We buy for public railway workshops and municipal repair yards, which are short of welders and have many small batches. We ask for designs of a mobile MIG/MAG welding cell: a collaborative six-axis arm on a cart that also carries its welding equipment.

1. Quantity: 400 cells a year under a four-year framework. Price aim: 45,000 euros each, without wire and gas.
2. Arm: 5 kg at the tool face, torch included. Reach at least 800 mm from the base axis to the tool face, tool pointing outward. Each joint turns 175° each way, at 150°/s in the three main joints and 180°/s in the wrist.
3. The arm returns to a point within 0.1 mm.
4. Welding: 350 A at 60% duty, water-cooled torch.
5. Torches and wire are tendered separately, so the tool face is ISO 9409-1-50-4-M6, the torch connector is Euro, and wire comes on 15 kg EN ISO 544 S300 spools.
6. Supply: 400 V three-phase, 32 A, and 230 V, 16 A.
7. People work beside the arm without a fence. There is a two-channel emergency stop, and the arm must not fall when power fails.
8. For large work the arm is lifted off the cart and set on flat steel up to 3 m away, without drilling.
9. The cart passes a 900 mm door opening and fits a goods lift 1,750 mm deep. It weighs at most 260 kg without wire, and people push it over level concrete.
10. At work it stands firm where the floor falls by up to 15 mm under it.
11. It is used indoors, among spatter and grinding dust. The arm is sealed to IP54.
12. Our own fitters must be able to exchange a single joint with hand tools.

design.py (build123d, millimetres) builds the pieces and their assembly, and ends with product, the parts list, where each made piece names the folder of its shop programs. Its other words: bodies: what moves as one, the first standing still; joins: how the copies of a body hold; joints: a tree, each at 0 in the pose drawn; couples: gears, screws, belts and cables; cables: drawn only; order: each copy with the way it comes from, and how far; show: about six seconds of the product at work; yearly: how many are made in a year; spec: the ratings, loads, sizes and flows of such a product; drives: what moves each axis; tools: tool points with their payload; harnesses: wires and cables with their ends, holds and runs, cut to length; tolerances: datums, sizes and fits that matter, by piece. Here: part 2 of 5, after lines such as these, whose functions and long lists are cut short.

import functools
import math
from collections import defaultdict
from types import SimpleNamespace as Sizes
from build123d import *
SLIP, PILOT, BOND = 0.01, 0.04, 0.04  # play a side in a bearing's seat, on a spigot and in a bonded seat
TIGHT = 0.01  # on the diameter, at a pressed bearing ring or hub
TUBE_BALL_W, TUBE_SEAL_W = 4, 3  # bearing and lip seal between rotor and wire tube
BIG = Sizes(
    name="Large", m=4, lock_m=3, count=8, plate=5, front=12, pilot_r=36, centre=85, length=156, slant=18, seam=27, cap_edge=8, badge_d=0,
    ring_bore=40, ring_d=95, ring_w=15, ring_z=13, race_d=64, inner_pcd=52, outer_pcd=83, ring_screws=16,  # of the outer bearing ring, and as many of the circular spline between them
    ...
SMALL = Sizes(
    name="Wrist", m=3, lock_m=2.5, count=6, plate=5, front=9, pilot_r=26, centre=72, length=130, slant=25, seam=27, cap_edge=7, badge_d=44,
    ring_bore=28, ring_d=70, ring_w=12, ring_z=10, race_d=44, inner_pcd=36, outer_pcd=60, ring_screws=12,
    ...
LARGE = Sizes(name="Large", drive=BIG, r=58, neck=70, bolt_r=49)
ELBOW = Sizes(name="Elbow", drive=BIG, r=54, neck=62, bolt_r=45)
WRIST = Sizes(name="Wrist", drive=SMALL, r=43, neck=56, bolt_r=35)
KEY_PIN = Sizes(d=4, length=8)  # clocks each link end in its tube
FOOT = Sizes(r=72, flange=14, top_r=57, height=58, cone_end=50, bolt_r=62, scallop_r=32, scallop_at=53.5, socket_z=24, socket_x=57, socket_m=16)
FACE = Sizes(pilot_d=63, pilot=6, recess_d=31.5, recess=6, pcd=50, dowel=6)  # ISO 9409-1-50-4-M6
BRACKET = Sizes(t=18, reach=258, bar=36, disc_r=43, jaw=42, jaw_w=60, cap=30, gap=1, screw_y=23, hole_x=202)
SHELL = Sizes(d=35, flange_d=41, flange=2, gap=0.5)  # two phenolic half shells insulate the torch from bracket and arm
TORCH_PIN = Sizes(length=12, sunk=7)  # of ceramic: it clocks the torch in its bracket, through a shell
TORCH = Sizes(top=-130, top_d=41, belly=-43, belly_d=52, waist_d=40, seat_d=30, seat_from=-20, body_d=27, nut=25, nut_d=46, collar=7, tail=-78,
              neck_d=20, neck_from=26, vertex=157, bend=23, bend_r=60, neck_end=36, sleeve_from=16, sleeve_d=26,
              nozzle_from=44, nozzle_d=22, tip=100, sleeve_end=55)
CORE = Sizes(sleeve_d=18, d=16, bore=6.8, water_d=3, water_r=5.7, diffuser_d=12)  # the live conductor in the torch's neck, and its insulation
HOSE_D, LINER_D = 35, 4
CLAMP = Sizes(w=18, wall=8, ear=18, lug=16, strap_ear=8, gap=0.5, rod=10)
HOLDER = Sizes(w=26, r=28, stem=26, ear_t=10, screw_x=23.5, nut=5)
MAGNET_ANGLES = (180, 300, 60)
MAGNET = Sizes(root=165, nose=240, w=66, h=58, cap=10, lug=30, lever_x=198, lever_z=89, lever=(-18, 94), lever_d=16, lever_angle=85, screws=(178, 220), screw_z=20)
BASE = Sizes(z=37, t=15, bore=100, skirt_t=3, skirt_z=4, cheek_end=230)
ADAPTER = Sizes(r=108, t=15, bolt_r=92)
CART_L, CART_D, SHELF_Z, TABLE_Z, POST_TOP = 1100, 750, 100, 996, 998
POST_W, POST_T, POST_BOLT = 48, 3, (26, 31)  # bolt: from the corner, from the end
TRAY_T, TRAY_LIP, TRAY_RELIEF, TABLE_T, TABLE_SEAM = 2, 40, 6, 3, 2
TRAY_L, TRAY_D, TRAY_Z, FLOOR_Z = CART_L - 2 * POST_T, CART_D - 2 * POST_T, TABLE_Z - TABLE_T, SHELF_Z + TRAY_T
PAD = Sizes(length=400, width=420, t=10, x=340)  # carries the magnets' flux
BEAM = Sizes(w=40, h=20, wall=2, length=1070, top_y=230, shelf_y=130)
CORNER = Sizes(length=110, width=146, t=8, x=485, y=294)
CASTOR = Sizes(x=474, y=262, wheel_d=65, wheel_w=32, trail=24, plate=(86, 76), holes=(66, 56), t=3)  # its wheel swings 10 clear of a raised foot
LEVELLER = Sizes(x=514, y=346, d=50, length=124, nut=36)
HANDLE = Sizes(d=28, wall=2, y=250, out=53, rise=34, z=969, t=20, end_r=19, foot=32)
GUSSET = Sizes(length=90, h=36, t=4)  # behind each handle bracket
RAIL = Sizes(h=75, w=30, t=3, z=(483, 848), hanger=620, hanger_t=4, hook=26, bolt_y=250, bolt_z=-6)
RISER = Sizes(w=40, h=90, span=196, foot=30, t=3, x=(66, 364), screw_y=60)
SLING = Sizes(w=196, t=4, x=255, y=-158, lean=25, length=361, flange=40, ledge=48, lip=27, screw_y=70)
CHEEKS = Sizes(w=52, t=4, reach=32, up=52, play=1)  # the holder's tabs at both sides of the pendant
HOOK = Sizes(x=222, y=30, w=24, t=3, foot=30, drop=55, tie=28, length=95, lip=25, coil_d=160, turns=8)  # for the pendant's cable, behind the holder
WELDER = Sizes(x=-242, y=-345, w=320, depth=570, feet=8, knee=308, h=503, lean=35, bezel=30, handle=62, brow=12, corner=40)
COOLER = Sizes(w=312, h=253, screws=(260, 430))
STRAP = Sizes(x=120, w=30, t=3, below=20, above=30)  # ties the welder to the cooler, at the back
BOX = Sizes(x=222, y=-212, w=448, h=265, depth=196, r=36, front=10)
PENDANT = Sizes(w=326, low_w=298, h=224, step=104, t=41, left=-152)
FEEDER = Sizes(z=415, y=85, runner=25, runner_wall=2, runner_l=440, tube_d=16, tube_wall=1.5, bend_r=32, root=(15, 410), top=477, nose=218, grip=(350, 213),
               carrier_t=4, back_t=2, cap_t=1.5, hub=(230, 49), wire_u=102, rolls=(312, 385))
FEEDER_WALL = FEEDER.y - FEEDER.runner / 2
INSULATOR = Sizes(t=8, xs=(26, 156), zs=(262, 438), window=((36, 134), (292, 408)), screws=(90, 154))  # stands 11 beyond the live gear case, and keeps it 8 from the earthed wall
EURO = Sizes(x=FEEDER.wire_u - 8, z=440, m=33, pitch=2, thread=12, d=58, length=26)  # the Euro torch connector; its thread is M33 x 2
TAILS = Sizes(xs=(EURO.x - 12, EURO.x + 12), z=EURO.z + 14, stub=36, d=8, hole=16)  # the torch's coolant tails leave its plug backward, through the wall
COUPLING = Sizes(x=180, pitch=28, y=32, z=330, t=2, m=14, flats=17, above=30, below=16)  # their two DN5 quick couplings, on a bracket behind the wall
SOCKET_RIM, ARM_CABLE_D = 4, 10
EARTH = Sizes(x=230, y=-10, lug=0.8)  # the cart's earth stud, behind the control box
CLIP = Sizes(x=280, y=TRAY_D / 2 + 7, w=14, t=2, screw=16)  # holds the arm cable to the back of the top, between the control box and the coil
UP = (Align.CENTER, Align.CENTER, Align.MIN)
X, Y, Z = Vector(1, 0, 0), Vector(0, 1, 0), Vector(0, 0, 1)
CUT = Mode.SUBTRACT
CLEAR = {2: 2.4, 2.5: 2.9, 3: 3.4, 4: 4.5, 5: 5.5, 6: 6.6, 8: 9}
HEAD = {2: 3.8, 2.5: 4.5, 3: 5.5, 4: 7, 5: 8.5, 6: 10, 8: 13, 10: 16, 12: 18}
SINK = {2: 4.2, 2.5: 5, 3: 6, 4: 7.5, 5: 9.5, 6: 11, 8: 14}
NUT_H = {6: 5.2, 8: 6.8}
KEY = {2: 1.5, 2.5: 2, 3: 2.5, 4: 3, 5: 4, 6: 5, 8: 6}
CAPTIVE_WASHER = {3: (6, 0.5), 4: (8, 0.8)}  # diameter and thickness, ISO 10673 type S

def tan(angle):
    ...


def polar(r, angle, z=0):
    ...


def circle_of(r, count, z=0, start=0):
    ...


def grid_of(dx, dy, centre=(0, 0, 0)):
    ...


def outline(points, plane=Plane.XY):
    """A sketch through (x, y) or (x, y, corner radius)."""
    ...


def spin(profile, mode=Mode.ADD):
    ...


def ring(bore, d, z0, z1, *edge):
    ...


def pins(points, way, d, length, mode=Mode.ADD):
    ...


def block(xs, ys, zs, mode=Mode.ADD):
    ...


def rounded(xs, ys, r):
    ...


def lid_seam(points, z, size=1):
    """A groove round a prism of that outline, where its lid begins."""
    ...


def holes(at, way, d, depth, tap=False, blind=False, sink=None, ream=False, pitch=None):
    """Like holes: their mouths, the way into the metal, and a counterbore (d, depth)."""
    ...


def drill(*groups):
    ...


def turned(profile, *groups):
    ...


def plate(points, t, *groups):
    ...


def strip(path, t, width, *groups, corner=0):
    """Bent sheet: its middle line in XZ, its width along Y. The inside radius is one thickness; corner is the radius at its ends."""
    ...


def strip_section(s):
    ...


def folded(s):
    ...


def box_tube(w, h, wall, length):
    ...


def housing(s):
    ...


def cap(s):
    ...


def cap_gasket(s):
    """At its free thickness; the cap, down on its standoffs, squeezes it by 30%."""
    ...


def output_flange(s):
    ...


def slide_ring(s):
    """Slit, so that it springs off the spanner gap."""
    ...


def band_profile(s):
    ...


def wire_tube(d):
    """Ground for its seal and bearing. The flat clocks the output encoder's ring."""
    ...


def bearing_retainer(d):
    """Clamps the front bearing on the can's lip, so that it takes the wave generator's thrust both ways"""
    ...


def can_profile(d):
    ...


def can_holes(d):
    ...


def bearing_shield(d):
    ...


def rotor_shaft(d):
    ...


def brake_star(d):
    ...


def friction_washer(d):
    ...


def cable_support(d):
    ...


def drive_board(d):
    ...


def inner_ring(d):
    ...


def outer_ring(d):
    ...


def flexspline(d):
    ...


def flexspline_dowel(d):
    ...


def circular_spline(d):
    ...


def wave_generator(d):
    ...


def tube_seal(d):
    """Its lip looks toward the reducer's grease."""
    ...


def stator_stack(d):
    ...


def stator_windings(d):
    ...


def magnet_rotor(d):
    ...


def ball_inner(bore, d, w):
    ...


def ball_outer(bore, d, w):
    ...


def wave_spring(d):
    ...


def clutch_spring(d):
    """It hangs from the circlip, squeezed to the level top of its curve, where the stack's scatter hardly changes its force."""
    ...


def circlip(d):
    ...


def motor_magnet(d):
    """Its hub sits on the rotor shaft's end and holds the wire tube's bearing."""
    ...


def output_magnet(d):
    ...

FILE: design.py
def make_tool_socket():
    return turned([(0, -10), (4, -10), (4, 0), (5.5, 0), (5.5, 9, 0.8), (0, 9)])  # M8, with its cap on


# ---------------------------------------------------------------- torch; z runs from the bracket's upper face toward the arc
BRACKET_HOLES = Sizes(face=holes(circle_of(FACE.pcd / 2, 4, BRACKET.t, 45), -Z, CLEAR[6], BRACKET.t - FACE.pilot, sink=(SINK[6], 8)),
                      dowel=holes([(FACE.pcd / 2, 0, FACE.pilot)], Z, FACE.dowel, BRACKET.t - FACE.pilot, ream=True),
                      jaw=holes([(BRACKET.reach - BRACKET.gap, y, BRACKET.t / 2) for y in (-BRACKET.screw_y, BRACKET.screw_y)], -X, 6, 14, tap=True, blind=True),
                      key=holes([(BRACKET.reach - SHELL.d / 2 + 0.5, 0, BRACKET.t / 2)], -X, KEY_PIN.d - TIGHT, TORCH_PIN.sunk, blind=True, ream=True),
                      tie=holes([(BRACKET.hole_x, -BRACKET.bar / 2, BRACKET.t / 2)], Y, 6, BRACKET.bar))
COLLAR_HOLES = holes([(BRACKET.cap, y, BRACKET.t / 2) for y in (-BRACKET.screw_y, BRACKET.screw_y)], -X, CLEAR[6], BRACKET.cap - BRACKET.gap)


def make_torch_bracket():
    b = BRACKET
    half = [(0, b.bar / 2), (b.reach - b.jaw, b.bar / 2, 7), (b.reach - b.jaw, b.jaw_w / 2, 3), (b.reach - b.gap, b.jaw_w / 2)]
    bar = outline([(p[0], -p[1], *p[2:]) for p in half] + half[::-1])
    with BuildPart() as piece:
        with BuildSketch() as plan:
            add(bar)
            Circle(b.disc_r)
            fillet([v for v in plan.vertices() if 0 < v.X < b.disc_r], 12)
            with Locations((b.reach, 0)):
                Circle(SHELL.d / 2, mode=CUT)
        extrude(amount=b.t)
        pins([(0, 0, 0)], Z, FACE.pilot_d, FACE.pilot, CUT)
        drill(*vars(BRACKET_HOLES).values())
    return piece.part


def make_torch_collar():
    b = BRACKET
    with BuildPart() as piece:
        extrude(outline([(b.gap, -b.jaw_w / 2), (b.cap, -b.jaw_w / 2, 2), (b.cap, b.jaw_w / 2, 2), (b.gap, b.jaw_w / 2)]), b.t, dir=Z)
        pins([(0, 0, 0)], Z, SHELL.d, b.t, CUT)
        drill(COLLAR_HOLES)
    return piece.part


SHELL_GROOVE = SHELL.d / 2, -0.1, BRACKET.t + 0.1  # radius, from and to
SHELL_PROFILE = ring(TORCH.seat_d, SHELL.flange_d, -SHELL.flange, BRACKET.t + SHELL.flange)
SHELL_HOLE = holes([(SHELL.d / 2, 0, BRACKET.t / 2)], -X, KEY_PIN.d + 0.2, (SHELL.d - TORCH.seat_d) / 2 + 0.5)


def make_torch_insulator():
    r, z0, z1 = SHELL_GROOVE
    with BuildPart() as piece:
        spin(SHELL_PROFILE)
        spin(ring(2 * r, SHELL.flange_d, z0, z1), CUT)
        split(bisect_by=Plane.YZ.offset(SHELL.gap), keep=Keep.TOP)
        drill(SHELL_HOLE)
    return piece.part


# The torch comes whole, with its hose pack. Current, gas and coolant run in the body; mount, neck, nozzle seat and nozzle are insulated from it
HANDLE_END, NUT_Z = -SHELL.flange - 0.5, BRACKET.t + SHELL.flange + 0.5
BODY_END = NUT_Z + TORCH.nut
TORCH_FRONT = Pos(0, 0, TORCH.vertex) * Rot(0, -TORCH.bend, 0)  # the front pieces count z from the vertex of the neck's bend
DIFFUSER_END = TORCH.tip - 24


def neck_tube(start, d, bore, ways=()):
    with BuildPart() as tube:
        with BuildLine() as path:
            FilletPolyline((0, 0, start), (0, 0, TORCH.vertex), (TORCH_FRONT * Pos(0, 0, TORCH.neck_end)).position, radius=TORCH.bend_r)
        with BuildSketch(Plane.XY.offset(start)):
            Circle(d / 2)
            Circle(bore / 2, mode=CUT)
            for y in ways:
                with Locations((0, y)):
                    Circle(CORE.water_d / 2, mode=CUT)
        sweep(path=path.line)
    return tube.part


def make_torch_body():
    tube = neck_tube(TORCH.tail, CORE.d, CORE.bore, (-CORE.water_r, CORE.water_r))
    gallery = turned(ring(CORE.bore + 1.2, CORE.d - 1.2, TORCH.sleeve_from + 4, TORCH.neck_end - 2))  # the coolant turns back under the nozzle seat
    with BuildPart() as piece:
        add(tube)
        add(TORCH_FRONT * gallery, mode=CUT)
    return piece.part


def make_neck_insulation():
    return neck_tube(TORCH.belly, CORE.sleeve_d - BOND, CORE.d + BOND)


def make_torch_neck():
    return neck_tube(TORCH.neck_from, TORCH.neck_d, CORE.sleeve_d)


def make_torch_mount():
    t = TORCH
    return turned([(CORE.sleeve_d / 2, t.seat_from), (t.seat_d / 2, t.seat_from), (t.seat_d / 2, NUT_Z), (t.body_d / 2, NUT_Z), (t.body_d / 2, BODY_END, 0.5),
                   (t.neck_d / 2 + 2, BODY_END), (t.neck_d / 2 + 2, BODY_END + t.collar, 1), (t.neck_d / 2, BODY_END + t.collar),
                   (t.neck_d / 2, t.neck_from), (CORE.sleeve_d / 2, t.neck_from)], holes([(-t.seat_d / 2, 0, BRACKET.t / 2)], X, KEY_PIN.d + 2 * SLIP, 4))


def make_torch_handle():
    """One of its two shells."""
    t, hose = TORCH, HOSE_D / 2 + 0.25
    with BuildPart() as piece:
        spin([(hose, t.top, 0.5), (t.top_d / 2 + 1.5, t.top, 0.5), (t.top_d / 2 + 1.5, t.top + 4), (t.top_d / 2, t.top + 6), (t.top_d / 2, t.top + 14), (t.top_d / 2 + 1, t.top + 15),
              (t.belly_d / 2 - 1.5, t.belly - 40), (t.belly_d / 2, t.belly - 8), (t.belly_d / 2, t.belly), (t.waist_d / 2, -8),
              (t.waist_d / 2, HANDLE_END), (t.seat_d / 2, HANDLE_END), (t.seat_d / 2, t.seat_from), (CORE.sleeve_d / 2, t.seat_from), (CORE.sleeve_d / 2, t.belly), (hose, t.belly)])
        split(bisect_by=Plane.YZ.offset(0.3), keep=Keep.TOP)
    return piece.part


def make_torch_nut():
    with BuildPart() as piece:
        spin(ring(TORCH.body_d, TORCH.nut_d, NUT_Z, BODY_END, 1))
        pins(circle_of(TORCH.nut_d / 2 + 4, 8, NUT_Z, 22.5), Z, 12, TORCH.nut, CUT)
    return piece.part


def make_nozzle_seat():
    t = TORCH
    return turned([(t.neck_d / 2, t.sleeve_from), (t.sleeve_d / 2 - 1, t.sleeve_from, 1), (t.sleeve_d / 2 - 1, t.nozzle_from - 7), (t.sleeve_d / 2, t.nozzle_from - 6), (t.sleeve_d / 2, t.nozzle_from, 1),
                   (t.neck_d / 2 - 0.5, t.nozzle_from), (t.neck_d / 2 - 0.5, t.sleeve_end), (CORE.d / 2 + 0.5, t.sleeve_end), (CORE.d / 2 + 0.5, t.neck_end), (t.neck_d / 2, t.neck_end)])


def make_nozzle_insulator():
    return turned(ring(CORE.diffuser_d, CORE.d + 1, TORCH.neck_end, TORCH.sleeve_end + 2))


def make_gas_diffuser():
    return turned(ring(CORE.bore, CORE.diffuser_d, TORCH.neck_end, DIFFUSER_END), holes([(0, 0, DIFFUSER_END)], -Z, 8, 10),
                  holes([(0, CORE.diffuser_d / 2, DIFFUSER_END - 15)], -Y, 3, CORE.diffuser_d))


def make_gas_nozzle():
    t = TORCH
    return turned([(t.neck_d / 2 - 0.5, t.nozzle_from), (t.nozzle_d / 2, t.nozzle_from), (t.nozzle_d / 2, t.tip - 6), (t.nozzle_d / 2 - 1.5, t.tip), (8, t.tip), (8, t.tip - 4), (t.neck_d / 2 - 0.5, t.tip - 10)])


def make_contact_tip():
    return turned([(0.65, -8), (4, -8), (4, 0), (5, 0), (5, 14), (3, 22), (0.65, 22)])  # M8 x 30


# ---------------------------------------------------------------- hose clamps; x points from the tube toward the hose
def clamp_ear(c):
    return c.tube_d / 2 + CLAMP.wall + CLAMP.ear


def clamp_screws(c, y):
    return [(side * (c.tube_d / 2 + CLAMP.wall + 5), y, CLAMP.w / 2) for side in (-1, 1)]


ROD_Y = CLAMP.lug + 4


def saddle_holes(c):
    return [holes(clamp_screws(c, CLAMP.gap), Y, 5, 8.5, tap=True, blind=True), holes([(clamp_ear(c), ROD_Y, CLAMP.w / 2)], -X, CLAMP.rod, 12, tap=True, blind=True)]


def strap_holes(c):
    return [holes(clamp_screws(c, CLAMP.gap), Y, CLEAR[5], CLAMP.strap_ear)]


def clamp_half(bore, r, ears, height, groups):
    """Half a ring on the +y side, with an ear (reach, thickness) at each end."""
    with BuildPart() as piece:
        with BuildSketch() as plan:
            Circle(r)
            for side, (reach, t) in zip((-1, 1), ears):
                with Locations((side * reach / 2, 0)):
                    RectangleRounded(reach, 2 * t, 2)
            fillet([v for v in plan.vertices() if abs(Vector(v).length - r) < 0.01 and v.Y > 1], 4.5)
            Circle(bore / 2, mode=CUT)
            split(bisect_by=Plane((0, CLAMP.gap, 0), z_dir=Y), keep=Keep.TOP)
        extrude(amount=height, dir=Z)
        drill(*groups)
    return piece.part


def clamp_saddle(c):
    return clamp_half(c.tube_d, c.tube_d / 2 + CLAMP.wall, [(clamp_ear(c), CLAMP.lug), (clamp_ear(c), ROD_Y + 9)], CLAMP.w, saddle_holes(c))


def clamp_strap(c):
    return clamp_half(c.tube_d, c.tube_d / 2 + CLAMP.wall - 2, [(clamp_ear(c), CLAMP.gap + CLAMP.strap_ear)] * 2, CLAMP.w, strap_holes(c))


def holder_screws(y):
    return [(side * HOLDER.screw_x, y, HOLDER.w / 2) for side in (-1, 1)]


def hose_cap_holes(eye):
    return [holes(holder_screws(HOLDER.r), -Y, CLEAR[4], HOLDER.r - eye.gap, sink=(SINK[4], HOLDER.r - HOLDER.ear_t))]


def holder_holes(c):
    stem = c.stem - c.eye.bore / 2
    return [holes(holder_screws(c.eye.gap), Y, 4, 11.5, tap=True, blind=True), holes([(0, c.stem, HOLDER.w / 2)], -Y, CLAMP.rod, 12 if stem > 20 else stem + 1, tap=True, blind=stem > 20)]


def hose_half(eye, points, groups):
    r, w = eye.bore / 2, HOLDER.w
    with BuildPart() as piece:
        extrude(outline([(-HOLDER.r - 1, eye.gap), (HOLDER.r + 1, eye.gap), *points, *[(-p[0], *p[1:]) for p in points[::-1]]]), w, dir=Z)
        pins([(0, 0, 0)], Z, eye.bore, w, CUT)
        if eye.flare:
            spin([(0, 0), (r + eye.flare, 0), (r - 1, eye.flare + 1), (r - 1, w - eye.flare - 1), (r + eye.flare, w), (0, w)], CUT)
        drill(*groups)
    return piece.part


def hose_holder(c):
    neck = [(HOLDER.stem / 2, HOLDER.r + 4, 7)] * (c.stem > 2 * HOLDER.r)  # a long stem steps in to a square block
    return hose_half(c.eye, [(HOLDER.r + 1, HOLDER.r - 5, 6), *neck, (HOLDER.stem / 2, c.stem, 2)], holder_holes(c))


def hose_cap(eye):
    return hose_half(eye, [(HOLDER.r + 1, HOLDER.r, 1.5)], hose_cap_holes(eye))


# ---------------------------------------------------------------- magnetic base
def about_base(x, y, angle, z=0):
    return polar(x, angle, z) + polar(y, angle + 90)


BASE_CORNERS = [about_base(MAGNET.root, y, a) for a in sorted(MAGNET_ANGLES) for y in (-MAGNET.w / 2, MAGNET.w / 2)]
BASE_SIDE, BASE_HALF = BASE_CORNERS[0].X, BASE_CORNERS[0].Y  # centre to a long side; half its length
SKIRT_SCREW = BASE_HALF - 16
LUG_SCREWS = [(MAGNET.root - MAGNET.lug / 2, y) for y in (-18, 18)]
BASE_HOLES = Sizes(adapter=holes(circle_of(ADAPTER.bolt_r, 6, BASE.t, 30), -Z, 8, BASE.t, tap=True),
                   magnets=holes([about_base(*p, a, BASE.t) for a in MAGNET_ANGLES for p in LUG_SCREWS], -Z, CLEAR[8], BASE.t, sink=(SINK[8], 8.5)))
BASE_EDGE_HOLES = [holes([about_base(BASE_SIDE, y, a + 180, BASE.t / 2) for y in (-SKIRT_SCREW, SKIRT_SCREW)], polar(1, a), 5, 9, tap=True, blind=True) for a in MAGNET_ANGLES]
ADAPTER_PROFILE = ring(0, 2 * ADAPTER.r, 0, ADAPTER.t)  # closes the foot from below
ADAPTER_HOLES = Sizes(base=holes(circle_of(ADAPTER.bolt_r, 6, ADAPTER.t, 30), -Z, CLEAR[8], ADAPTER.t, sink=(SINK[8], 8.5)),
                      foot=holes(circle_of(FOOT.bolt_r, 4, ADAPTER.t, 45), -Z, 8, ADAPTER.t, tap=True))
SKIRT_H = BASE.z + BASE.t - BASE.skirt_z


def skirt_point(x, off, side, z=0):
    """A point beside a magnet's flank, in the skirt's own axes."""
    p = about_base(x, -MAGNET.w / 2 - off, 60)
    return Vector(p.X, z, side * p.Y)


def skirt_path():
    end = skirt_point(BASE.cheek_end, BASE.skirt_t / 2, 1)
    x = BASE_SIDE + BASE.skirt_t / 2
    knee = end.Z - (end.X - x) * tan(60)
    return [(end.X, -end.Z), (x, -knee), (x, knee), (end.X, end.Z)]


SKIRT = strip(skirt_path(), BASE.skirt_t, SKIRT_H,
              holes([(BASE_SIDE + BASE.skirt_t, (SKIRT_H - BASE.t) / 2, z) for z in (-SKIRT_SCREW, SKIRT_SCREW)], -X, CLEAR[5], BASE.skirt_t),
              *[holes([skirt_point(x, BASE.skirt_t, side, MAGNET.screw_z - BASE.skirt_z - SKIRT_H / 2) for x in MAGNET.screws],
                      skirt_point(0, 0, side) - skirt_point(0, 1, side), CLEAR[5], BASE.skirt_t) for side in (-1, 1)], corner=5)
MAGNET_THREADS = [holes([(*p, BASE.z) for p in LUG_SCREWS], -Z, 8, 18, tap=True),
                  *[holes([(x, side * MAGNET.w / 2, MAGNET.screw_z) for x in MAGNET.screws], Y * -side, 5, 10, tap=True) for side in (-1, 1)]]


def make_base_plate():
    with BuildPart() as piece:
        extrude(outline([(p.X, p.Y) for p in BASE_CORNERS]), BASE.t, dir=Z)
        pins([(0, 0, 0)], Z, BASE.bore, BASE.t, CUT)
        drill(*vars(BASE_HOLES).values(), *BASE_EDGE_HOLES)
    return piece.part


def make_magnet():
    m = MAGNET
    plan = [(m.root + 0.5, -m.w / 2), (m.nose, -m.w / 2, 14), (m.nose, m.w / 2, 14), (m.root + 0.5, m.w / 2)]
    with BuildPart() as piece:
        extrude(outline(plan), m.h, dir=Z)
        chamfer(piece.faces().sort_by(Axis.Z)[-1].edges(), 1.5)
        extrude(lid_seam(plan, m.h - m.cap), 1, dir=Z, mode=CUT)
        block((m.root - m.lug, m.root + 1), (3 - m.w / 2, m.w / 2 - 3), (BASE.skirt_z, BASE.z))
        pins([(m.lever_x, 0, m.h)], -Z, m.lever_d + 0.1, 30, CUT)
        drill(*MAGNET_THREADS)
    return piece.part


def make_magnet_lever():
    m = MAGNET
    with BuildPart() as piece:
        pins([(m.lever[0], 0, m.lever_z)], X, m.lever_d + 2, m.lever[1] - m.lever[0])
        fillet(piece.edges().filter_by(GeomType.CIRCLE), 3)
        pins([(0, 0, m.h - 30)], Z, m.lever_d, m.lever_z - m.h + 30)
        spin([(0, m.lever_z - 10), (11, m.lever_z - 10, 2), (11, m.lever_z + 10, 2), (0, m.lever_z + 10)])  # hub, with the socket of its screw
        extrude(hexagon(5, m.lever_z + 10), -4, mode=CUT)
    return piece.part


# ---------------------------------------------------------------- cart
def tray_strips():
    """A tray is two crossing channels, with a relief at each corner. Its lips stand toward +z."""
    channel = lambda a, b: strip([(-(a - TRAY_T) / 2, TRAY_LIP), (-(a - TRAY_T) / 2, TRAY_T / 2), ((a - TRAY_T) / 2, TRAY_T / 2), ((a - TRAY_T) / 2, TRAY_LIP)], TRAY_T, b - 2 * TRAY_RELIEF)
    return channel(TRAY_L, TRAY_D), channel(TRAY_D, TRAY_L)


def tray(groups):
    along, across = tray_strips()
    with BuildPart() as piece:
        extrude(strip_section(along), along.width / 2, both=True)
        extrude(strip_section(across).rotate(Axis.Z, 90), across.width / 2, both=True)
        drill(*groups)
    return piece.part


POST_L = POST_TOP - SHELF_Z
BOLT_X, BOLT_Z = CART_L / 2 - POST_BOLT[0], POST_TOP - POST_BOLT[1]
RISER_BOLT = RISER.span / 2 + RISER.foot - 11
RISER_BOLTS = [(x, BOX.y + side * RISER_BOLT, 0) for x in RISER.x for side in (-1, 1)]
COOLER_BOLTS = grid_of(*COOLER.screws, (0, WELDER.depth / 2 + 30, 0))
SLING_SCREWS = [(SLING.x + side * SLING.screw_y, SLING.y + SLING.flange - 14, 0) for side in (-1, 1)]
TOP_HOLES = [*[holes([(x, side * TRAY_D / 2, TRAY_Z - BOLT_Z) for x in (-BOLT_X, BOLT_X)], Y * -side, CLEAR[8], TRAY_T) for side in (-1, 1)],
             holes([(CLIP.x, -TRAY_D / 2, TRAY_Z - BOLT_Z)], Y, CLEAR[6], TRAY_T)]
PAD_HOLES = holes([(x - PAD.x, y, 0) for x, y, _ in SLING_SCREWS], Z, 6, PAD.t, tap=True)
SHELF_HOLES = [holes(RISER_BOLTS, Z, CLEAR[6], TRAY_T), holes([p + Vector(WELDER.x, WELDER.y) for p in COOLER_BOLTS], Z, CLEAR[8], TRAY_T),
               holes(grid_of(2 * LEVELLER.x, 2 * LEVELLER.y), Z, 14, TRAY_T), holes([(EARTH.x, EARTH.y)], Z, CLEAR[6], TRAY_T)]
POST = strip([(POST_W, POST_T / 2), (POST_T / 2, POST_T / 2), (POST_T / 2, POST_W)], POST_T, POST_L,
             holes([(POST_BOLT[0], side * (POST_L / 2 - POST_BOLT[1]), 0) for side in (-1, 1)], Z, CLEAR[8], POST_T))
RAIL_MID = (RAIL.h - RAIL.t) / 2
RAIL_BOLTS = [(0, y, RAIL.bolt_z) for y in (-RAIL.bolt_y, RAIL.bolt_y)]
END_RAIL = strip([(-RAIL.w, -RAIL_MID), (-RAIL.t / 2, -RAIL_MID), (-RAIL.t / 2, RAIL_MID), (-RAIL.w, RAIL_MID)], RAIL.t, TRAY_D - 8, holes(RAIL_BOLTS, -X, CLEAR[8], RAIL.t))
HANGER = strip([(RAIL.hanger_t / 2, -RAIL.h / 2), (RAIL.hanger_t / 2, (RAIL.h + RAIL.hanger_t) / 2), (-RAIL.hook, (RAIL.h + RAIL.hanger_t) / 2)], RAIL.hanger_t, RAIL.hanger,
               holes(RAIL_BOLTS, X, CLEAR[8], RAIL.hanger_t))
RISER_HALF = [(RISER.span / 2 + RISER.foot, RISER.t / 2), ((RISER.span - RISER.t) / 2, RISER.t / 2), ((RISER.span - RISER.t) / 2, RISER.h - RISER.t / 2)]
BOX_RISER = strip([(-x, z) for x, z in RISER_HALF] + RISER_HALF[::-1], RISER.t, RISER.w, holes([(side * RISER_BOLT, 0, 0) for side in (-1, 1)], Z, CLEAR[6], RISER.t),
                  holes([(side * RISER.screw_y, 0, RISER.h - RISER.t) for side in (-1, 1)], Z, CLEAR[6], RISER.t))
SLING_DOWN, SLING_OUT = polar(1, -90 - SLING.lean), polar(1, 180 - SLING.lean)
SLING_KNEE = Vector(0, -SLING.t / 2) + SLING_DOWN * SLING.length
SLING_TOE = SLING_KNEE + SLING_OUT * SLING.ledge
PENDANT_HOLDER = strip([(SLING.flange, -SLING.t / 2), (0, -SLING.t / 2), tuple(SLING_KNEE), tuple(SLING_TOE), tuple(SLING_TOE - SLING_DOWN * SLING.lip)], SLING.t, SLING.w,
                       holes([(SLING.flange - 14, side * SLING.screw_y, 0) for side in (-1, 1)], -Z, CLEAR[6], SLING.t))
CHEEK_X, CHEEK_Z = (PENDANT.low_w + CHEEKS.t) / 2 + CHEEKS.play, -SLING.t - CHEEKS.t / 2
PENDANT_CHEEKS = strip([(-CHEEK_X, CHEEKS.reach), (-CHEEK_X, CHEEK_Z), (CHEEK_X, CHEEK_Z), (CHEEK_X, CHEEKS.reach)], CHEEKS.t, CHEEKS.w)
CABLE_HOOK = strip([(HOOK.foot, -HOOK.t / 2), (0, -HOOK.t / 2), (0, -HOOK.drop), (-HOOK.length, -HOOK.drop), (-HOOK.length, HOOK.lip - HOOK.drop)], HOOK.t, HOOK.w,
                   holes([(HOOK.t / 2, 0, z - HOOK.tie) for z in (-7, 7)], -X, 6, HOOK.t))  # for a cable tie
PAD_Z = TRAY_Z - TRAY_T - PAD.t
CASTOR_SCREWS = grid_of(*CASTOR.holes)
CORNER_HOLES = [holes([p + Vector(CASTOR.x - CORNER.x, CASTOR.y - CORNER.y, CORNER.t) for p in CASTOR_SCREWS], -Z, 6, CORNER.t, tap=True),
                holes([(LEVELLER.x - CORNER.x, LEVELLER.y - CORNER.y, CORNER.t)], -Z, 12, CORNER.t, tap=True)]


def centred(length, width, r):
    return rounded((-length / 2, length / 2), (-width / 2, width / 2), r)


def make_handle_bracket():
    h = HANDLE
    end = Vector(h.out, h.rise)
    low, high = end + polar(h.end_r, -40), end + polar(h.end_r, 120)
    with BuildPart() as piece:
        with BuildSketch():
            with BuildLine():
                Polyline(high, (0, h.foot / 2 + 6), (0, -h.foot / 2), (18, -h.foot / 2), low)
                ThreePointArc(low, end + polar(h.end_r, 40), high)
            make_face()
            with Locations(end):
                Circle(h.d / 2 + 0.05, mode=CUT)
        extrude(amount=h.t, dir=Z)
    return piece.part

def make_handle_gusset():
    g = GUSSET
    return plate([(5, 0), (g.length, 0), (g.length, BEAM.h - 4), (20, g.h), (0, g.h), (0, 5)], g.t)


def make_cable_clip():
    r = ARM_CABLE_D / 2 + CLIP.t
    with BuildPart() as piece:
        spin(ring(ARM_CABLE_D, 2 * r, -CLIP.w / 2, CLIP.w / 2))
        block((-CLIP.screw - 7, 0), (-r, CLIP.t - r - 0.2), (-CLIP.w / 2, CLIP.w / 2))
        drill(holes([(-CLIP.screw, -r, 0)], Y, CLEAR[6], CLIP.t))
    return piece.part


CASTOR_TOP = SHELF_Z - CORNER.t


def make_castor_plate():
    with BuildPart() as piece:
        extrude(outline(centred(*CASTOR.plate, 6), Plane.XY.offset(CASTOR_TOP)), CASTOR.t, dir=-Z)
        pins([(0, 0, CASTOR_TOP)], -Z, 52, 9)
        pins([(0, 0, CASTOR_TOP)], -Z, 12, 16)
        drill(holes([p + Z * CASTOR_TOP for p in CASTOR_SCREWS], -Z, CLEAR[6], CASTOR.t))
    return piece.part


def make_castor_fork():
    c, top = CASTOR, CASTOR_TOP - 9.1
    with BuildPart() as piece:
        spin(ring(12.2, 54, top - 7, top))
        for y in (-c.wheel_w / 2 - 2, c.wheel_w / 2 + 2 + c.t):
            extrude(outline([(-20, top - 3), (c.trail - 12, c.wheel_d / 2 - 10, 8), (c.trail + 12, c.wheel_d / 2 - 10, 8), (20, top - 3)], Plane.XZ.offset(-y)), c.t, dir=-Y)
        pins([(c.trail, -c.wheel_w / 2 - 6, c.wheel_d / 2)], Y, 10, c.wheel_w + 12)
        for side in (-1, 1):  # the axle's riveted heads
            head = [(c.trail, side * (c.wheel_w / 2 + 6), c.wheel_d / 2)]
            pins(head, Y * -side, 16, 2)
            pins(head, Y * -side, 7, 3, CUT)
    return piece.part


def make_castor_wheel():
    r, w = CASTOR.wheel_d / 2, CASTOR.wheel_w / 2
    half = [(5.1, w + 1.8), (10, w + 1.8), (10, w - 4), (r - 10, w - 4), (r - 10, w), (r, w, 4)]
    return turned([(p[0], -p[1], *p[2:]) for p in half] + half[::-1])


def make_levelling_foot():
    with BuildPart() as piece:
        spin([(0, 0), (LEVELLER.d / 2, 0), (LEVELLER.d / 2, 6), (10, 14), (6, 14), (6, LEVELLER.length, 1), (0, LEVELLER.length)])
        with BuildSketch(Plane.XY.offset(16)):
            RegularPolygon(8.5, 6, major_radius=False)
        extrude(amount=8)
    return piece.part


# ---------------------------------------------------------------- wire feeder; x runs out from the cart's end, z up from the runners' foot
FEEDER_PATH = [(FEEDER.root[0], -FEEDER.y, FEEDER.root[1]), (FEEDER.root[0], -FEEDER.y, FEEDER.top), (FEEDER.nose, -FEEDER.y, FEEDER.top), (FEEDER.grip[0], -FEEDER.y, FEEDER.grip[1])]
FEEDER_PATH += [(x, -y, z) for x, y, z in FEEDER_PATH[::-1]]
SLOPE = Plane((FEEDER.nose, 0, FEEDER.top), x_dir=Vector(FEEDER_PATH[3]) - Vector(FEEDER_PATH[2]), z_dir=-Y)  # x down the slope, y out of it
DRIVE_SCREWS, HUB_SCREWS = [(50, 310), (50, 390), (110, 390)], [(FEEDER.hub[0] + p.X, FEEDER.hub[1] + p.Y) for p in circle_of(16, 3)]
FEED_ROLLS = [Vector(FEEDER.wire_u + side * 15.2, 8, z) for side in (-1, 1) for z in FEEDER.rolls]
INSULATOR_SCREWS = [(p.X, p.Y) for p in grid_of(*INSULATOR.screws, (sum(INSULATOR.xs) / 2, sum(INSULATOR.zs) / 2))]
DRIVE_HEADS = holes([(x, -12, z) for x, zs in ((FEEDER.wire_u, (277, 349, 422)), (131, (272, 282, 417, 427)), (141, (342, 356)), (59, (295, 403))) for z in zs], Y, 4, 7.5, tap=True)
PANEL_SCREWS = [(p.X, p.Z) for p in (SLOPE.from_local_coords((s, -24)) for s in (45, 165))]
DRIVE_SOCKETS = [(75, 345), (118, 345), (80, 380)]  # welding current, motor and valve, and gas, behind the wall
PANEL_SOCKETS = [(p.X, p.Z) for p in (SLOPE.from_local_coords((s, -24)) for s in (125, 85))]  # behind the wall
CARRIER_HOLES = [holes([(77, 52), (142, 52), (42, 14), (82, 14), (230, 138), (264, 138)], Z, 8, FEEDER.carrier_t), holes(HUB_SCREWS, Z, CLEAR[6], FEEDER.carrier_t)]
INSULATOR_HOLES = holes([(*p, INSULATOR.t) for p in DRIVE_SCREWS + INSULATOR_SCREWS], -Z, CLEAR[6], INSULATOR.t)
INSULATOR_PORTS = holes([(*p, INSULATOR.t) for p in DRIVE_SOCKETS], -Z, 22, INSULATOR.t)
COUPLING_BRACKET = strip([(COUPLING.t / 2, -24), (COUPLING.t / 2, -COUPLING.t / 2), (COUPLING.y + 15, -COUPLING.t / 2)], COUPLING.t, 2 * COUPLING.pitch,
                         holes([(COUPLING.y, side * COUPLING.pitch / 2, 0) for side in (-1, 1)], -Z, COUPLING.m + 0.5, COUPLING.t), corner=4)


def wall_threads(points, y=FEEDER_WALL):
    return holes([(x, y, z) for x, z in points], -Y, 6, 14, tap=True)


def make_feeder_hoop():
    with BuildPart() as piece:
        with BuildLine() as path:
            at = Vector(FEEDER_PATH[0])
            for before, corner, after in ([Vector(p) for p in FEEDER_PATH[k:k + 3]] for k in range(len(FEEDER_PATH) - 2)):
                a, b = (corner - before).normalized(), (after - corner).normalized()
                back = FEEDER.bend_r * tan(a.get_angle(b) / 2)
                Line(at, corner - a * back)
                TangentArc(corner - a * back, at := corner + b * back, tangent=a)
            Line(at, FEEDER_PATH[-1])
        with BuildSketch(Plane(FEEDER_PATH[0])):
            Circle(FEEDER.tube_d / 2)
            Circle(FEEDER.tube_d / 2 - FEEDER.tube_wall, mode=CUT)
        sweep(path=path.wire())
    return piece.part


def make_runner_plug():
    inside = FEEDER.runner - 2 * FEEDER.runner_wall + 0.08
    with BuildPart() as piece:
        extrude(outline(centred(inside, inside, 1)), 12, dir=Z)
        extrude(outline(centred(FEEDER.runner, FEEDER.runner, FEEDER.runner_wall)), 2, dir=-Z)
    return piece.part


def make_runner_cap():
    return plate(centred(FEEDER.runner, FEEDER.runner, FEEDER.runner_wall), FEEDER.cap_t, holes([(FEEDER.root[0] - FEEDER.runner / 2, 0)], Z, FEEDER.tube_d + 0.4, FEEDER.cap_t))


def make_spool_carrier():
    return plate([(2, 0), (280, 0, 30), (280, 151, 1), (285, 151, 2), (285, 184, 2), (280, 184, 1), (280, 252, 3), (318, 252, 3), (300, 289, 3), (194, 289, 3), (182, 252), (182, 97, 8), (2, 97)], FEEDER.carrier_t, *CARRIER_HOLES)


def make_feeder_wall():
    with BuildPart() as piece:
        extrude(outline([(FEEDER.runner, 236), (276, 236, 3), (276, 256, 3), (320, 256, 3), (213, 469, 3), (FEEDER.runner, 469, 24)]), FEEDER.back_t, dir=Z)
        extrude(outline(rounded(*INSULATOR.window, 8)), FEEDER.back_t, dir=Z, mode=CUT)
        drill(holes(INSULATOR_SCREWS + PANEL_SCREWS, Z, CLEAR[6], FEEDER.back_t), holes(PANEL_SOCKETS, Z, 24, FEEDER.back_t),
              holes([(x, TAILS.z) for x in TAILS.xs], Z, TAILS.hole, FEEDER.back_t))
    return piece.part


def make_drive_insulator():
    """Routed and drilled dry, so that no edge is charred. The drive's screws and the wall's screws each pass through it alone."""
    i = INSULATOR
    return plate(rounded(i.xs, i.zs, 6), i.t, INSULATOR_HOLES, INSULATOR_PORTS)


def make_feed_drive():
    u = FEEDER.wire_u
    with BuildPart() as piece:
        extrude(outline(rounded((32, 152), (268, 432), 8), Plane.XZ.offset(12)), 30, dir=Y)
        extrude(outline(rounded((38, 146), (286, 412), 8), Plane.XZ.offset(12)), 20, dir=Y, mode=CUT)
        extrude(outline(rounded((38, 145), (295, 405), 20), Plane.XZ.offset(-FEEDER_WALL)), FEEDER_WALL - 17, dir=-Y)  # worm gear case
        pins([(128, 40, 345)], (1, 0, -2), 52, 105)  # motor
        pins([(172, 40, 257)], (1, 0, -2), 56, 34)
        with Locations(Plane((172, 40, 257), z_dir=(1, 0, -2)).offset(16)), PolarLocations(28, 16):  # ribs of its end cap
            Box(5, 5, 18, align=UP, mode=CUT)
        for zs in ((288, 347), (351, 410)):  # pressure arms
            extrude(outline(rounded((40, 69), zs, 6), Plane.XZ.offset(12)), 20, dir=Y)
        block((u - 6, u + 6), (-12, 8), (331, 366))  # centre guide
        block((135, 146), (-12, 8), (335, 363))
        pins([(u + side * 19, 8, 349) for side in (-1, 1)], -Y, 24, 10)  # gears
        pins([(150, 0, z) for z in (276, 424)], X, 10, 20)  # pressure screws and their knobs
        pins([(158, 0, z) for z in (276, 424)], X, 20, 36)
        pins([(38, -10, z) for z in (302, 384)], Z, 10, 22)  # the pressure arms' knuckles
        pins([(EURO.x, 0, EURO.z)], -Z, 40, 10)  # Euro torch socket
        pins([(EURO.x, 0, EURO.z)], Z, EURO.m, EURO.thread)
        pins(FEED_ROLLS, -Y, 10, 13)  # the rolls' studs and their cap screws
        pins([p - Y * 12.1 for p in FEED_ROLLS], -Y, 14, 7)
        pins([p - Y * 14.5 for p in FEED_ROLLS[2:]], -Y, 30, 7)  # thumb caps of the driven rolls
        pins([(u, 0, 268)], Z, 6, 18, CUT)
        drill(wall_threads(DRIVE_SCREWS), DRIVE_HEADS)
    return piece.part


def make_torch_plug():
    """The hose pack's end, with a stub for each coolant tail."""
    e = EURO
    with BuildPart() as piece:
        spin([(e.m / 2, 0), (e.d / 2, 0, 2), (e.d / 2, e.length, 1), (0, e.length), (0, e.thread), (e.m / 2, e.thread)])
        pins(circle_of(e.d / 2 + 2, 12, start=15), Z, 9, 8, CUT)
        pins([(x - e.x, TAILS.stub, TAILS.z - e.z) for x in TAILS.xs], -Y, TAILS.d + 2, 14)
    return piece.part


def make_tail_grommet():
    bore, r, t = TAILS.d / 2 + 2, TAILS.hole / 2, FEEDER.back_t
    return turned([(bore, -2, 0.5), (r + 1.5, -2, 1), (r + 1.5, 0), (r, 0), (r, t), (r + 1.5, t), (r + 1.5, t + 2, 1), (bore, t + 2, 0.5)])


def make_coupling_bracket():
    return folded(COUPLING_BRACKET)


def make_coolant_coupling():
    """A tail's nipple snaps into its sleeve, and the cooler's hose is pushed in below."""
    c, mouth = COUPLING, TAILS.d / 2
    with BuildPart() as piece:
        spin([(0, -c.below), (c.m / 2, -c.below, 0.5), (c.m / 2, 9), (8, 9), (8, c.above, 1), (0, c.above)])
        extrude(hexagon(c.flats, 0), 5)
        spin([(0, -c.below), (mouth, -c.below), (mouth, 0), (2.5, 0), (2.5, c.above - 14), (mouth, c.above - 14), (mouth, c.above), (0, c.above)], CUT)
    return piece.part


def make_coupling_nut():
    with BuildPart() as piece:
        extrude(hexagon(COUPLING.flats, 0), 4)
        Hole(COUPLING.m / 2)
    return piece.part


def make_feed_drive_screw():
    return cap_screw(4, 6)


def make_feed_roll():
    return turned([(5.05, 0), (15, 0), (15, 7), (14, 8), (15, 9), (15, 14, 1), (12, 14), (12, 12), (5.05, 12)])


def make_inlet_guide():
    return turned([(1, -18), (3, -18, 0.5), (3, 0), (8, 0), (8, 20, 3), (2.5, 20), (2.5, 58), (1, 58)])


def make_feeder_control():
    half = FEEDER.y + FEEDER.tube_d / 2
    with BuildPart() as piece:
        extrude(outline([(14, -38), (190, -38), (190, 0), (208, 0), (208, 9), (-5, 9, 36), (-17, -14)], SLOPE.offset(-FEEDER_WALL)), 2 * FEEDER_WALL, dir=-Y)  # its hood follows the hoop's bend
        fillet(piece.edges().sort_by_distance(SLOPE.from_local_coords((100, -38, FEEDER_WALL)))[0], 16)
        for cover in ([(44, 9), (58, 22, 6), (188, 22, 2), (188, 9)], [(190, 9), (190, 20, 1), (208, 18, 4), (208, 9)]):  # it laps the hoop, and has a seam near its foot
            extrude(outline(cover, SLOPE.offset(-half)), 2 * half, dir=-Y)
        pins([SLOPE.from_local_coords((150, 22, y)) for y in (-35, 35)], SLOPE.y_dir, 24, 6)
        drill(wall_threads(PANEL_SCREWS))
    return piece.part


def make_spool_hub():
    face = Vector(FEEDER.hub[0], FEEDER_WALL - FEEDER.carrier_t, FEEDER.hub[1])
    with BuildPart() as piece:
        pins([face], -Y, 72, 8)
        pins([face], -Y, 50, 112)  # for the 52 bore of an EN ISO 544 S300 spool
        pins([face - Y * 112], -Y, 56, 14)
        pins([face - Y * 126], Y, 28, 6, CUT)
        pins([face + Vector(p.X, -126, p.Y) for p in circle_of(31, 6)], Y, 11, 14, CUT)
        drill(wall_threads(HUB_SCREWS, face.Y))
    return piece.part


# ---------------------------------------------------------------- welder and cooler; y runs back from their fronts
WELDER_FEET = grid_of(WELDER.w - 70, WELDER.depth - 130, (0, WELDER.depth / 2, 0))
WELDER_SOCKETS = [Vector(110 - 48 * k, WELDER.depth, 400) for k in range(6)]
COOLER_THREADS = holes(COOLER_BOLTS, Z, 8, 18, tap=True)
COOLER_STRAP, WELDER_STRAP = (holes([(x, WELDER.depth, z) for x in (-STRAP.x, STRAP.x)], -Y, 6, 12, tap=True) for z in (COOLER.h - STRAP.below, STRAP.above))
DESK = Plane((0, 0, WELDER.knee), x_dir=X, z_dir=(0, WELDER.knee - WELDER.h, WELDER.lean))  # the slanted control face
GRILLE_SCREWS = [(x, 2, z) for x in (-140, 140) for z in (40, 226)]
CASE_SCREWS = [(323, 30), (323, 379), (558, 49), (558, 244), (558, 434)]
DESK_KNOBS = [(-93, 134), (64, 134), (99, 134), (-95, 92), *[(x, 52) for x in (-95, -66, -17, 14, 64, 99)]]
DESK_LAMPS = [(x, y) for x in (-70, -9, 10, 71, 103) for y in (72, 81, 90, 99)] + [(x + 10 * k, 130) for x in (-68, 0) for k in range(5)] + [(100, 154)]
DESK_SCREWS = [(x, 174) for x in (-123, -110, 54, 123)] + [(x, 35) for x in (-123, -110, -27, 50, 123)] + [(-84, 141), (55, 141), (-86, 85), (-57, 45)]
WELDER_LID = (-136, 136), (WELDER.lean + 55, WELDER.depth - 90)  # the sheet top, between the rails and the handles


def make_cooler():
    w, h = COOLER.w / 2, COOLER.h
    plan = rounded((-w, w), (0, WELDER.depth), 5)
    with BuildPart() as piece:
        extrude(outline(plan), h, dir=Z)
        extrude(lid_seam(plan, h - 8), 1, dir=Z, mode=CUT)
        extrude(outline([(10, 228, 10), (16, 140, 28), (84, 140, 28), (102, 238, 10)], Plane.XZ), 45, dir=Y, mode=CUT)  # filler well
        pins([(46, 26, 138)], Z, 30, 50)
        pins([(46, 26, 185)], Z, 42, 28)
        extrude(outline(rounded((-3, 3), (80, 186), 2), Plane.XZ), 3, dir=Y, mode=CUT)  # level window
        pins([(-118, 0, 222), (-82, 0, 222)], -Y, 13, 10)  # coolant couplings
        pins([(132, 0, 238)], -Y, 8, 2)
        for side in (-1, 1):  # louvres
            with Locations((side * w, 130, 150)), Locations(*[(0, y, 23 * k) for y in (-48, 48) for k in range(-3, 4)]):
                Box(8, 64, 8, rotation=(0, 45, 0))
        pins([p + Z * h for p in WELDER_FEET], -Z, 31, 3, CUT)
        drill(COOLER_THREADS, COOLER_STRAP)
    return piece.part


def make_stack_strap():
    s = STRAP
    return plate(rounded((-s.w / 2, s.w / 2), (-s.below - 12, s.above + 12), 6), s.t, holes([(0, -s.below), (0, s.above)], Z, CLEAR[6], s.t))


def welder_side(points, inset=0):
    return outline(points, Plane.YZ.offset(inset - WELDER.w / 2))


def make_welder_case():
    w = WELDER
    with BuildPart() as piece:
        extrude(welder_side([(w.bezel, w.feet), (w.depth - w.bezel, w.feet), (w.depth - w.bezel, w.h - 36), (w.bezel + w.lean, w.h - 36, w.corner), (w.bezel, w.knee)], 1), w.w - 2, dir=X)
        block((1 - w.w / 2, w.w / 2 - 1), (w.depth - w.bezel, w.depth), (w.feet, w.h - 36))
        block(*WELDER_LID, (w.h - 40, w.h - 3))
        for side in (-1, 1):  # louvres
            with Locations(*[(side * (w.w / 2 - 1), 100, 66 + 14.5 * k) for k in range(22)]):
                Box(7, 110, 7, rotation=(0, 45, 0))
        pins([p - Z * 3 for p in WELDER_FEET], Z, 30, w.feet + 3)
        pins([(0, w.depth, 190)], -Y, 230, 6, CUT)  # fan guard
        pins(WELDER_SOCKETS, Y, 28, SOCKET_RIM)
        drill(WELDER_STRAP)
    return piece.part


def welder_brow():
    """It stands proud under the control desk, and runs out up both its sides."""
    w = WELDER
    with BuildPart() as brow:
        extrude(welder_side([(w.bezel - 2, w.knee - 28), (-w.brow, w.knee + 8, 10), (-w.brow, w.knee + 70, 200), (w.lean + 12, w.h - 10), (w.lean + 22, w.h - 10), (w.bezel - 2, w.knee)], 1), w.w - 2, dir=X)
        fillet([e for f in brow.faces().filter_by(Axis.X) for e in f.edges() if e.center().Y < w.bezel - 4], 7)
    return brow.part


def make_welder_front():
    w, brow = WELDER, welder_brow()
    with BuildPart() as piece:
        extrude(welder_side([(0, w.feet), (w.bezel, w.feet), (w.bezel, w.knee), (w.bezel + w.lean, w.h - 36, w.corner), (w.depth, w.h - 36), (w.depth, w.h), (w.lean, w.h), (0, w.knee)]), w.w, dir=X)
        fillet([e for e in piece.edges() if abs(e.center().X) > 1 and (e.center().Y < w.lean / 2 + 1 and e.center().Z > w.feet + 1 or e.center().Z > w.h - 1)], 10)
        add(brow)
        extrude(outline(rounded((-136, 136), (22, 186), 8), DESK.offset(-8)), 40, dir=DESK.z_dir, mode=CUT)
        block(*WELDER_LID, (w.h - 40, w.h), CUT)
        extrude(outline(rounded((-138, 138), (244, 300), 5), Plane.XZ), 6, dir=Y, mode=CUT)
        pins([(-100, 6, 274)], -Y, 30, 18)  # welding socket
        pins([(-100, -12, 274)], Y, 13, 14, CUT)
        for y in (w.lean + 12, w.depth - 80):  # carrying handles
            plane = Plane.XZ.offset(-y)
            extrude(outline([(-148, w.h - 1), (148, w.h - 1), (128, w.h + w.handle - 4, 14), (0, w.h + w.handle + 3, 900), (-128, w.h + w.handle - 4, 14)], plane), 30, dir=Y)
            extrude(outline([(-112, w.h), (112, w.h), (104, w.h + 40, 8), (-104, w.h + 40, 8)], plane), 30, dir=Y, mode=CUT)
        with BuildSketch(Plane.XZ):  # grille
            with Locations((0, 133)), GridLocations(48.5, 15.5, 6, 13):
                Rectangle(45.5, 11.5)
        extrude(amount=-22, mode=CUT)
        pins(GRILLE_SCREWS, Y, 15, 21)
        pins([(98 + p.X, 6, 275 + p.Y) for p in grid_of(28, 28)], Y, 3.5, 4, CUT)  # screws of the control socket
        for side in (-1, 1):
            with Locations(*[(side * w.w / 2, w.bezel / 2 - 2, 46 + 12 * k) for k in range(16)]):  # ribs beside the grille
                Box(6, w.bezel - 4, 5, mode=CUT)
            with Locations((side * (w.w / 2 - 8), w.depth - 14, w.h - 17)):  # rear corner caps
                Box(22, 32, 38)
    return piece.part


def make_welder_panel():
    with BuildPart() as piece:
        extrude(outline(rounded((-133, 133), (25, 183), 6), Plane.XY.offset(-8)), 2, dir=Z)
        pins([(x, y, -6) for x, y in DESK_LAMPS + DESK_SCREWS], -Z, 4, 1.5, CUT)
    return piece.part


def make_welder_screw():
    with BuildPart() as piece:  # its head only
        spin([(0, 0), (4, 0), (4, 2, 1), (0, 2)])
        extrude(hexagon(3, 2), -1.2, mode=CUT)
    return piece.part


def make_welder_knob():
    return turned([(0, 0), (8, 0), (7, 12, 1), (0, 12)])


def make_welder_display():
    return plate(centred(61, 26, 1), 1.5)


def make_welder_socket():
    return turned([(0, 0), (16, 0), (16, 3), (14, 3), (14, 12, 1), (0, 12)])


# ---------------------------------------------------------------- control box and pendant
BOX_THREADS = holes([(x - BOX.x, side * RISER.screw_y, 0) for x in RISER.x for side in (-1, 1)], Z, 6, 12, tap=True)
BOX_FACE = rounded((-BOX.w / 2, BOX.w / 2), (0, BOX.h), BOX.r)
BOX_SOCKETS = [Vector(x, BOX.depth / 2, 60) for x in (130, -150, 8)]  # mains, welder and earth
BOX_SWITCH, BOX_LATCH = Vector(114, 3 - BOX.depth / 2, 119), Vector(-175, 3 - BOX.depth / 2, 128.5)
BOX_PLUG = Pos(BOX.w / 2, -30, 66) * Rot(0, 90, 0)
PLUG_HOLES = holes([(x, 0, 10) for x in (-28, 28)], -Z, CLEAR[4], 10)
PLUG_THREADS = holes([(BOX_PLUG * Pos(p.X, p.Y)).position for p in PLUG_HOLES.at], -X, 4, 9, tap=True)
PENDANT_FACE = [(0, 0, 14), (PENDANT.low_w, 0, 14), (PENDANT.low_w, PENDANT.step - 8, 8), (PENDANT.w, PENDANT.step + 6, 12), (PENDANT.w, PENDANT.h, 14), (0, PENDANT.h, 14)]


def make_control_box():
    b = BOX
    with BuildPart() as piece:
        extrude(outline(BOX_FACE, Plane.XZ.offset(b.depth / 2 - b.front)), b.depth - b.front, dir=Y)
        extrude(outline(rounded((-55, 60), (125, 220), 6), Plane.YZ.offset(b.w / 2)), 4, dir=X)  # fan filter
        with Locations(*[(b.w / 2 + 4, 2, 137 + 10 * k) for k in range(8)]):
            Box(4, 96, 5, mode=CUT)
        pins([(b.w / 2, y, 104) for y in (10, 50)], X, 20, 8)
        extrude(outline(rounded((-64, 56), (b.h + 6, b.h + 54), 6), Plane.XZ.offset(7)), 14, dir=Y)  # handle
        block((-50, 42), (-8, 8), (b.h + 1, b.h + 36), CUT)
        for x in (-56, 32):
            block((x, x + 16), (-11, 11), (b.h, b.h + 20))
        extrude(outline(rounded((-62, 54), (-17, 17), 4), Plane.XY.offset(b.h)), 3, dir=Z)  # its hinge plate and knuckles
        pins([(x, 0, b.h + 13) for x in (-66, 28)], X, 16, 30)
        pins(BOX_SOCKETS, Y, 32, SOCKET_RIM)
        drill(BOX_THREADS, PLUG_THREADS)
    return piece.part


def make_control_box_front():
    b, face = BOX, Plane.XZ.offset(BOX.depth / 2)
    door = lambda g: [(-57 + g, 72 + g), (142 - g, 72 + g), (156 - g, 80 + g), (156 - g, 160 - g), (142 - g, 168 - g), (-57 + g, 168 - g)]
    with BuildPart() as piece:
        extrude(outline(BOX_FACE, face), b.front, dir=Y)
        fillet(piece.faces().sort_by(Axis.Y)[0].edges(), 4)
        extrude(outline(door(0), face), 3, dir=Y, mode=CUT)
        extrude(outline(door(2), face), 3, dir=Y)
        pins([BOX_SWITCH], -Y, 48, 3, CUT)
        extrude(outline(rounded((-189, -161), (87, 170), 13), face), 3, dir=Y, mode=CUT)  # latch
        for xs in ((-b.w / 2, -190), (-58, b.w / 2)):
            block(xs, (-b.depth / 2, 2 - b.depth / 2), (189, 193), CUT)
    return piece.part


def make_control_box_switch():
    return turned([(0, 0), (23, 0), (23, 5, 1.5), (0, 5)])


def make_control_box_latch():
    return plate(centred(16, 70, 7), 8)


def make_arm_plug():
    with BuildPart() as piece:
        extrude(outline(centred(65, 38, 5)), 10, dir=Z)
        extrude(outline(centred(47, 30, 6)), 38, dir=Z)
        pins([(0, 0, 24)], Y, 20, 30)  # side gland
        drill(PLUG_HOLES)
    return piece.part


def make_pendant():
    with BuildPart() as piece:
        extrude(outline(PENDANT_FACE), PENDANT.t - 3, dir=Z)
        fillet(piece.faces().sort_by(Axis.Z)[0].edges(), 6)
    return piece.part


def make_pendant_face():
    p = PENDANT
    with BuildPart() as piece:
        extrude(outline(PENDANT_FACE, Plane.XY.offset(p.t - 3)), 3, dir=Z)
        chamfer(piece.faces().sort_by(Axis.Z)[-1].edges(), 1.5)
        block((16, 268), (28, 196), (p.t - 0.6, p.t), CUT)  # touch screen
    return piece.part


def make_pendant_key():
    return plate(centred(15, 11, 2), 1.5)


def make_stop_button():
    return turned([(0, 0), (10, 0), (10, 10), (16, 10), (16, 20, 3), (0, 20)])


def make_power_button():
    return turned([(0, 0), (8, 0), (8, 3, 1), (0, 3)])


# ---------------------------------------------------------------- standard fasteners
def hexagon(flats, z):
    with BuildSketch(Plane.XY.offset(z)) as sketch:
        RegularPolygon(flats / 2, 6, major_radius=False)
    return sketch.sketch


def shank(m, length):
    return [(0, -length), (m / 2, -length, min(0.12 * m, 0.6)), (m / 2, 0)]


def cap_screw(m, length):
    with BuildPart() as screw:  # ISO 4762
        spin([*shank(m, length), (HEAD[m] / 2, 0), (HEAD[m] / 2, m, m / 10), (0, m)])
        extrude(hexagon(KEY[m], m), -0.55 * m, mode=CUT)
    return screw.part


def button_screw(m, length):
    d, key = {5: (9.5, 3), 6: (10.5, 4), 8: (14, 5)}[m]
    with BuildPart() as screw:  # ISO 7380
        spin([*shank(m, length), (d / 2, 0), (d / 2, 0.08 * m), (0.45 * d, 0.22 * m), (0.36 * d, 0.42 * m), (0.24 * d, 0.55 * m), (0, 0.55 * m)])
        extrude(hexagon(key, 0.55 * m), -0.33 * m, mode=CUT)
    return screw.part


def hex_screw(m, length):
    with BuildPart() as screw:  # ISO 4017
        spin([*shank(m, length), (0, 0)])
        extrude(hexagon(HEAD[m], 0), {3: 2, 4: 2.8, 6: 4}[m])
    return screw.part


def coupling_screw(m, length):
    """ISO 10644: its hardened washer is captive under the head, and spreads the preload beside a keyhole's slot"""
    d, t = CAPTIVE_WASHER[m]
    plain = hex_screw(m, length)
    with BuildPart() as screw:
        add(plain)
        pins([(0, 0, 0)], -Z, d, t)
    return screw.part


def set_screw(m, length):
    with BuildPart() as screw:  # ISO 4026
        spin([*shank(m, length), (0, 0)])
        extrude(hexagon({2.5: 1.3, 3: 1.5}[m], 0), -2, mode=CUT)
    return screw.part


def nut(m, height=None):
    with BuildPart() as piece:  # ISO 4032, if no height is given
        extrude(hexagon(HEAD[m], 0), height or NUT_H[m])
        Hole(m / 2)
    return piece.part


def round_pin(d, z0, z1):
    return turned([(0, z0), (d / 2, z0, 0.4), (d / 2, z1, 0.4), (0, z1)])


def standoff(length, stud):
    with BuildPart() as piece:
        spin([*shank(3, stud), (0, 0)])
        extrude(hexagon(HEAD[3], 0), length)
        pins([(0, 0, length)], -Z, 3, 7, CUT)
    return piece.part


# ---------------------------------------------------------------- the pieces of each family
def make_shelf():
    return tray(SHELF_HOLES)


def make_top_tray():
    return tray(TOP_HOLES)


def make_table_plate():
    return plate([(TABLE_SEAM / 2, 5 - TRAY_D / 2), (TRAY_L / 2 - 5, 5 - TRAY_D / 2, 6), (TRAY_L / 2 - 5, TRAY_D / 2 - 5, 6), (TABLE_SEAM / 2, TRAY_D / 2 - 5)], TABLE_T)


def make_magnet_pad():
    return plate(centred(PAD.length, PAD.width, 6), PAD.t, PAD_HOLES)


def make_beam():
    return box_tube(BEAM.w, BEAM.h, BEAM.wall, BEAM.length)


def make_corner_plate():
    return plate(centred(CORNER.length, CORNER.width, 6), CORNER.t, *CORNER_HOLES)


def make_post():
    return folded(POST)


def make_end_rail():
    return folded(END_RAIL)


def make_box_riser():
    return folded(BOX_RISER)


def make_pendant_holder():
    return folded(PENDANT_HOLDER)


def make_pendant_cheeks():
    return folded(PENDANT_CHEEKS)


def make_cable_hook():
    return folded(CABLE_HOOK)


def make_feeder_hanger():
    return folded(HANGER)


def make_handle_tube():
    return turned(ring(HANDLE.d - 2 * HANDLE.wall, HANDLE.d, 0, 2 * (HANDLE.y + HANDLE.t)))


def make_tube_plug():
    return turned([(0, -10), (HANDLE.d / 2 - HANDLE.wall + 0.04, -10, 1), (HANDLE.d / 2 - HANDLE.wall + 0.04, 0), (HANDLE.d / 2, 0), (HANDLE.d / 2, 1.5, 1), (0, 1.5)])


def make_feeder_runner():
    return box_tube(FEEDER.runner, FEEDER.runner, FEEDER.runner_wall, FEEDER.runner_l)


def make_base_skirt():
    return folded(SKIRT)


def make_adapter_disc():
    return turned(ADAPTER_PROFILE, *vars(ADAPTER_HOLES).values())


def make_large_housing():
    return housing(LARGE)


def make_large_cap():
    return cap(LARGE)


def make_large_output_flange():
    return output_flange(LARGE)


def make_large_cap_gasket():
    return cap_gasket(LARGE)


def make_large_slide_ring():
    return slide_ring(LARGE)


def make_large_seal_band():
    return turned(band_profile(LARGE))


def make_elbow_housing():
    return housing(ELBOW)


def make_elbow_cap():
    return cap(ELBOW)


def make_elbow_output_flange():
    return output_flange(ELBOW)


def make_elbow_cap_gasket():
    return cap_gasket(ELBOW)


def make_elbow_slide_ring():
    return slide_ring(ELBOW)


def make_elbow_seal_band():
    return turned(band_profile(ELBOW))


def make_wrist_housing():
    return housing(WRIST)


def make_wrist_cap():
    return cap(WRIST)


def make_wrist_output_flange():
    return output_flange(WRIST)


def make_wrist_cap_gasket():
    return cap_gasket(WRIST)


def make_wrist_slide_ring():
    return slide_ring(WRIST)


def make_wrist_seal_band():
    return turned(band_profile(WRIST))


def make_large_motor_can():
    return turned(can_profile(BIG), *vars(can_holes(BIG)).values())


def make_large_bearing_retainer():
    return bearing_retainer(BIG)


def make_large_bearing_shield():
    return bearing_shield(BIG)


def make_large_rotor_shaft():
    return rotor_shaft(BIG)


def make_large_wire_tube():
    return wire_tube(BIG)


def make_large_brake_star():
    return brake_star(BIG)


def make_large_cable_support():
    return cable_support(BIG)


def make_large_drive_board():
    return drive_board(BIG)


def make_large_output_bearing_inner_ring():
    return inner_ring(BIG)


def make_large_output_bearing_outer_ring():
    return outer_ring(BIG)


def make_large_circular_spline():
    return circular_spline(BIG)


def make_large_flexspline():
    return flexspline(BIG)


def make_large_flexspline_dowel():
    return flexspline_dowel(BIG)


def make_large_wave_generator():
    return wave_generator(BIG)


def make_large_stator():
    return stator_stack(BIG)


def make_large_windings():
    return stator_windings(BIG)


def make_large_rotor():
    return magnet_rotor(BIG)


def make_large_bearing_inner_ring():
    return ball_inner(BIG.journal, BIG.ball_d, BIG.ball_w)


def make_large_bearing_outer_ring():
    return ball_outer(BIG.journal, BIG.ball_d, BIG.ball_w)


def make_large_tube_bearing_inner_ring():
    return ball_inner(BIG.tube_d, BIG.tube_ball_d, TUBE_BALL_W)


def make_large_tube_bearing_outer_ring():
    return ball_outer(BIG.tube_d, BIG.tube_ball_d, TUBE_BALL_W)


def make_large_tube_seal():
    return tube_seal(BIG)


def make_large_friction_washer():
    return friction_washer(BIG)


def make_large_clutch_spring():
    return clutch_spring(BIG)


def make_large_circlip():
    return circlip(BIG)


def make_large_wave_spring():
    return wave_spring(BIG)


def make_large_motor_encoder_ring():
    return motor_magnet(BIG)


def make_large_output_encoder_ring():
    return output_magnet(BIG)

def make_wrist_motor_can():
    return turned(can_profile(SMALL), *vars(can_holes(SMALL)).values())


def make_wrist_bearing_retainer():
    return bearing_retainer(SMALL)


def make_wrist_bearing_shield():
    return bearing_shield(SMALL)


def make_wrist_rotor_shaft():
    return rotor_shaft(SMALL)


def make_wrist_wire_tube():
    return wire_tube(SMALL)
